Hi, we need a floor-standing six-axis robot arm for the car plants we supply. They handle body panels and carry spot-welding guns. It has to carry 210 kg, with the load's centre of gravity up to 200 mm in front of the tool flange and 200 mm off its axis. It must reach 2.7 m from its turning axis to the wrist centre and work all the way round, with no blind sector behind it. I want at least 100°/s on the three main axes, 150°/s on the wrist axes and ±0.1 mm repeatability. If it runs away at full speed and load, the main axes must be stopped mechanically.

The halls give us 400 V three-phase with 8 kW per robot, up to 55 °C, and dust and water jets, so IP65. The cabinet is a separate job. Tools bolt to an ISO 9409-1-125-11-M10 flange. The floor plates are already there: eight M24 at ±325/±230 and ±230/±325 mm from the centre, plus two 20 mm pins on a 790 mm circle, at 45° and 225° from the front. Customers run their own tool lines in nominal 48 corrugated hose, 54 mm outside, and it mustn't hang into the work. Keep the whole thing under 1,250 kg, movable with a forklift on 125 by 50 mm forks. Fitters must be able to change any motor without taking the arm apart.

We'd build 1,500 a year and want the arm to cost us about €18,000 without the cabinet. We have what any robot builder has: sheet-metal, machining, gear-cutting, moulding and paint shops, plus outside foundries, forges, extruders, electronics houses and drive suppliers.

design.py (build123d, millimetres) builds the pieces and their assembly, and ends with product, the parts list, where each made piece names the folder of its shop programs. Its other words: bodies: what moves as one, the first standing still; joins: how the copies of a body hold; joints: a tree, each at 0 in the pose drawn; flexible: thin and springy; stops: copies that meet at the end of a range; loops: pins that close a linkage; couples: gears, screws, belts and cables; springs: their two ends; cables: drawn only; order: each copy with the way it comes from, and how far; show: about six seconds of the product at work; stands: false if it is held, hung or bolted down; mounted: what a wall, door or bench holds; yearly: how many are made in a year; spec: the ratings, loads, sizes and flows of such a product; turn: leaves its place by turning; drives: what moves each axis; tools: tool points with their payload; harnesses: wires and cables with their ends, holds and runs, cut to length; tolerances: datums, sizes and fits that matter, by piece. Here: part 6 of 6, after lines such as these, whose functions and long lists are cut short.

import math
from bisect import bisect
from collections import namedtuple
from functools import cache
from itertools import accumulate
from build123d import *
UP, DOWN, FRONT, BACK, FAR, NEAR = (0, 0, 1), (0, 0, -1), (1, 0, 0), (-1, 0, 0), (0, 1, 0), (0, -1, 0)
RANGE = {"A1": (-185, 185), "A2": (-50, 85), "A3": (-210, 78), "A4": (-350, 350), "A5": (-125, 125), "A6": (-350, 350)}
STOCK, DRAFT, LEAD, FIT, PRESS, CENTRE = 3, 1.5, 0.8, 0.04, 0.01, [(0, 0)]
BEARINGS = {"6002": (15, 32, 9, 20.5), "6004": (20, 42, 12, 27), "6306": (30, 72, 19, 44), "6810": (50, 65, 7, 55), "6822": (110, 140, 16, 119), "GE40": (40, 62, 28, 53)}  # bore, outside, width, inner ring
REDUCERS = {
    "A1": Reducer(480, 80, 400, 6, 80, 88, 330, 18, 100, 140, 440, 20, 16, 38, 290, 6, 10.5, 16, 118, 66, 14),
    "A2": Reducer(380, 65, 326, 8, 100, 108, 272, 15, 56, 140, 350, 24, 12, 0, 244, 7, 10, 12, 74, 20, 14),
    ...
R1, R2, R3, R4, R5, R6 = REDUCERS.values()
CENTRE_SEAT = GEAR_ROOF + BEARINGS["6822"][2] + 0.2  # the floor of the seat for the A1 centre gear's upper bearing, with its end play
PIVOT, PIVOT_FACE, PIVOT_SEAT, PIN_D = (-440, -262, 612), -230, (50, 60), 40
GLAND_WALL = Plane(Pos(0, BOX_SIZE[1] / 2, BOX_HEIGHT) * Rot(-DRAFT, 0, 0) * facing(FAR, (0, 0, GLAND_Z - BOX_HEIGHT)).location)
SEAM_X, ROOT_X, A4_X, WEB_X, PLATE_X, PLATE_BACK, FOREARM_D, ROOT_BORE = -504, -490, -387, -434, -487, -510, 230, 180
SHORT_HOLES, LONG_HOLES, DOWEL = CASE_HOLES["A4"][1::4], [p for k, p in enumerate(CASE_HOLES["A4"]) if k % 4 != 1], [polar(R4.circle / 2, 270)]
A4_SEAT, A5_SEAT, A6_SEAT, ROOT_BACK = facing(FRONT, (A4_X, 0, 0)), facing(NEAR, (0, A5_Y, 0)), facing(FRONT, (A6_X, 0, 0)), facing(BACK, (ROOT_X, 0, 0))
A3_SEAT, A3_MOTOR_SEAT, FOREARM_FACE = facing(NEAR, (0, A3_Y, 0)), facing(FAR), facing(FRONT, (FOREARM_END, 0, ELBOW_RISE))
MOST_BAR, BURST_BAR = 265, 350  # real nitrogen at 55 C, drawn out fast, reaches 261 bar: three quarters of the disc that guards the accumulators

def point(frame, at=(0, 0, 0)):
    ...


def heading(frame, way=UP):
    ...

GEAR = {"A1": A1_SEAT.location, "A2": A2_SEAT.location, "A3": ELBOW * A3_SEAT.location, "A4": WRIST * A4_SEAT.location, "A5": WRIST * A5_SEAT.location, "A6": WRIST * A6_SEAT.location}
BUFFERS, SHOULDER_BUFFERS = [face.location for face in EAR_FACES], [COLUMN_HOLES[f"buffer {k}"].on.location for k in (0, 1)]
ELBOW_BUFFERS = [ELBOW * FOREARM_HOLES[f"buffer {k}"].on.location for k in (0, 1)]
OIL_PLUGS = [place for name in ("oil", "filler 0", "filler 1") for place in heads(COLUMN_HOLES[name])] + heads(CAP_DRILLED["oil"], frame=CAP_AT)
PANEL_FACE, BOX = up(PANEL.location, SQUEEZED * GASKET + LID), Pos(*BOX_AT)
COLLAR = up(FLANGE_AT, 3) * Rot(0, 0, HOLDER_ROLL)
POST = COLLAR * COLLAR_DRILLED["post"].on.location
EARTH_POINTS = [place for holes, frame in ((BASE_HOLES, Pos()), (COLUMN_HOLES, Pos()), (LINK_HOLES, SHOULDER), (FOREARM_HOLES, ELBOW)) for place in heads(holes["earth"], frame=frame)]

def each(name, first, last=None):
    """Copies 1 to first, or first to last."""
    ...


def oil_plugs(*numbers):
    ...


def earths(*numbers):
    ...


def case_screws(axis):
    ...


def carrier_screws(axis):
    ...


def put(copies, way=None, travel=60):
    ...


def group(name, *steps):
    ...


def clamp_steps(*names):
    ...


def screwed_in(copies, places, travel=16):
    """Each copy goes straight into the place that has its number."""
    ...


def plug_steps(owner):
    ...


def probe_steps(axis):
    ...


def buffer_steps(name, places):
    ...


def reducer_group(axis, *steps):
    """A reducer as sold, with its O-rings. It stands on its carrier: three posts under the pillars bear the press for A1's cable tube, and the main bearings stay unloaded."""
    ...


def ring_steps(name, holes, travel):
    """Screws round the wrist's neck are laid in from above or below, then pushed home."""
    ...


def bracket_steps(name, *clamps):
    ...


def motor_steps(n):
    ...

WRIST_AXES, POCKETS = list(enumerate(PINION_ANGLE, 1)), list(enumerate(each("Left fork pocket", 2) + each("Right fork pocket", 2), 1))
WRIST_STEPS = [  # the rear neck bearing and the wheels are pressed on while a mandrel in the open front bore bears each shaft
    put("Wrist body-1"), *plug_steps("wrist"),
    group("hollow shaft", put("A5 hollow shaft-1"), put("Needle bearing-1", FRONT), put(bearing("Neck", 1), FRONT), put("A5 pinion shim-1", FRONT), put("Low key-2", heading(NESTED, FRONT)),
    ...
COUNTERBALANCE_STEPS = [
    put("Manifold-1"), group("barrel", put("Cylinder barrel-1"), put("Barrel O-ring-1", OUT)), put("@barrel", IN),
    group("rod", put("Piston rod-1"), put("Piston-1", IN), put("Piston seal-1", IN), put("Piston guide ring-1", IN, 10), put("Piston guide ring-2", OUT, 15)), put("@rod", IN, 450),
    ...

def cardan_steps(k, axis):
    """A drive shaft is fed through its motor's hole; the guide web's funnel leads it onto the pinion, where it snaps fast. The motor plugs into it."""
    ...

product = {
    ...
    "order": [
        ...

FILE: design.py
        group("column", put("Column-1"), *clamp_steps("belly"), put("Cable tube seal-1", DOWN), put("Pivot pin-1", NEAR, 70),
              reducer_group("A1", group("cable tube", put("Cable tube-1"), put("Tube O-ring-1", DOWN)), put("@cable tube", DOWN, 180)), put("@A1 reducer", DOWN, 120),
              put(case_screws("A1"), DOWN, 110), put("Stop lug-1", DOWN), put(each("Stop lug screw", 2), DOWN, 110), *plug_steps("A1"),
              *screwed_in(oil_plugs(3, 4), OIL_PLUGS, 20), *screwed_in(earths(3, 4), EARTH_POINTS, 30), *bracket_steps("Well", "well")),
        put("@column", UP, 150), put(carrier_screws("A1"), DOWN, 70), *motor_steps(1), *buffer_steps("A2 stop buffer", SHOULDER_BUFFERS),
        group("link", put("Link arm-1"), *screwed_in(earths(5, 6), EARTH_POINTS, 200), reducer_group("A2", put("A2 face O-ring-1", NEAR)), put("@A2 reducer", FAR, 120), put(carrier_screws("A2"), FAR, 150),
              *probe_steps("A2"), *clamp_steps("lower", "upper", "head")),
        put("@link", NEAR, 400), put(case_screws("A2"), FAR, 150), *screwed_in(oil_plugs(1, 2), OIL_PLUGS, 100), *motor_steps(2),
        group("forearm", put("Forearm-1"), put("Forearm plug-1", NEAR), put(["Forearm vent-1", *each("Forearm plug", 2, 3)], FAR), put(each("Forearm plug", 4, 5), BACK), *screwed_in(earths(7), EARTH_POINTS, 30),
              reducer_group("A3", *plug_steps("A3")), put("@A3 reducer", NEAR), put(case_screws("A3"), NEAR, 100), *buffer_steps("A3 stop buffer", ELBOW_BUFFERS), *motor_steps(3)),
        put("@forearm", FAR, 100), put(carrier_screws("A3"), NEAR, 200), *probe_steps("A3"),
        group("wrist", *WRIST_STEPS), put("@wrist", FRONT, 100), *ring_steps("Wrist screw", LONG_HOLES, 200),
        *(step for k, axis in WRIST_AXES for step in cardan_steps(k, axis)),
        *bracket_steps("Tail", "tail"), *clamp_steps("side"), group("counterbalance", *COUNTERBALANCE_STEPS), {**put("@counterbalance", NEAR, 200), "turn": {"at": PIVOT, "axis": FAR, "angle": 10.5}},
        put("Pivot circlip-1", NEAR), put("Pivot cap-1", NEAR), put("Link pin-1", NEAR, 120), put(each("Link pin screw", 3), NEAR), *bracket_steps("Ear", "ear", "shoulder"),
        put("Converter box-1", UP), put(each("Box sealing washer", 4), UP, 110), put(each("Box screw", 4), UP, 110), put(each("Cable gland", 7), list(GLAND_WALL.z_dir), 20), put("Converter board-1", UP, 90), put(each("Board screw", 4), UP, 90),
        *clamp_steps("forearm"), *bracket_steps("Elbow", "elbow"), *bracket_steps("Arm", "arm"),
        group("panel", put("Connector panel-1"), *(put(copies, heading(PANEL_FACE, way)) for copies, way in (
            ("Motor cable socket-1", UP), (each("Socket screw", 4), UP), (each("Socket nut", 4), DOWN), ("Data socket-1", UP), ("Data socket nut-1", DOWN), ("Earth stud-1", DOWN),
            ("Earth washer-8", UP), ("Earth nut-1", UP), ("Earth washer-9", UP), ("Earth nut-2", UP)))),
        put("Panel gasket-1", heading(PANEL_FACE)), put("@panel", heading(PANEL_FACE)), put(each("Panel screw", 8), heading(PANEL_FACE)),
        put("Harness tray-1", DOWN), put(each("Tray screw", 5), DOWN), put("Lid gasket-1", UP), put("Converter lid-1", UP), put(each("Lid screw", 4), UP),
        put(each("Mount spacer", 4), UP), group("mount", put("Retractor mount-1"), put("Retractor stop screw-1", DOWN)), put("@mount", UP), put(each("Mount screw", 4), UP),
        group("retractor", put("Retractor box-1"), put("End wall-2", FRONT), put("Retractor spring-1", BACK, 490), put("Spring seat-1", BACK), put("Hose retainer-1", BACK), put("End wall-1", BACK)),
        put("@retractor", UP), put(each("Retractor screw", 4), UP, 120), *clamp_steps("inlet", "outlet", "outrigger"),
        put("Holder collar-1", FRONT), put("Collar screw-1", heading(COLLAR, BACK)), put("Holder post-1", heading(POST)), put("Holder block-1", heading(POST)), put("Post screw-1", heading(POST), 220),
        *clamp_steps("tool"), put(each("Hose end", 2), FRONT), put(each("Wear ring", 4), UP),
    ],
    "show": [{"move": {"A1": -40, "A2": 35, "A3": -10, "A5": 55, "retractor": 150}, "seconds": 1.5}, {"move": {"A6": 60, "retractor": 200}, "seconds": 0.7},
             {"move": {"A1": 10, "A2": -35, "A3": 10, "A5": 25, "A6": 0, "retractor": 70}, "seconds": 1.5},
             {"move": {"A1": 55, "A2": 20, "A3": -30, "A4": 50, "A5": 45, "A6": -60, "retractor": 170}, "seconds": 1.5},
             {"move": {name: 0 for name in (*RANGE, "retractor")}, "seconds": 1.3}],
    "tolerances": {  # the large registers, held by the finishing tools' offsets
        "Column": {"features": [{"at": point(GEAR[axis], (0, 0, -3)), "d": REDUCERS[axis].barrel, "size": "H8"} for axis in ("A1", "A2")]
                   + [{"at": [0, 0, CENTRE_SEAT - 3], "d": BEARINGS["6822"][1] - 2 * PRESS, "size": "JS7"}]},
        "Forearm": {"features": [{"at": point(A3_SEAT.location, (0, 0, -3)), "d": R3.barrel, "size": "H8"}]},
        "Wrist root": {"features": [{"at": point(seat.location, (0, 0, -2)), "d": d, "size": "H8"} for seat, d in ((ROOT_BACK, ROOT_BORE), (A4_SEAT, R4.barrel))]},
        "Bearing plate": {"features": [{"at": point(ROOT_BACK.location, (0, 0, -1)), "d": ROOT_BORE - FIT, "size": "h8"}]},
    },
    "stands": False,
    "mounted": ["Base-1"],
    "spec": {"grams": 1126000, "volts": 400, "watts": 8000, "ip": 65, "ambient": 55, "mates": [["Tool flange-1", "PCD 125"]],
             "loads": [{"in": "Cylinder barrel-1", "bar": MOST_BAR}]},
}
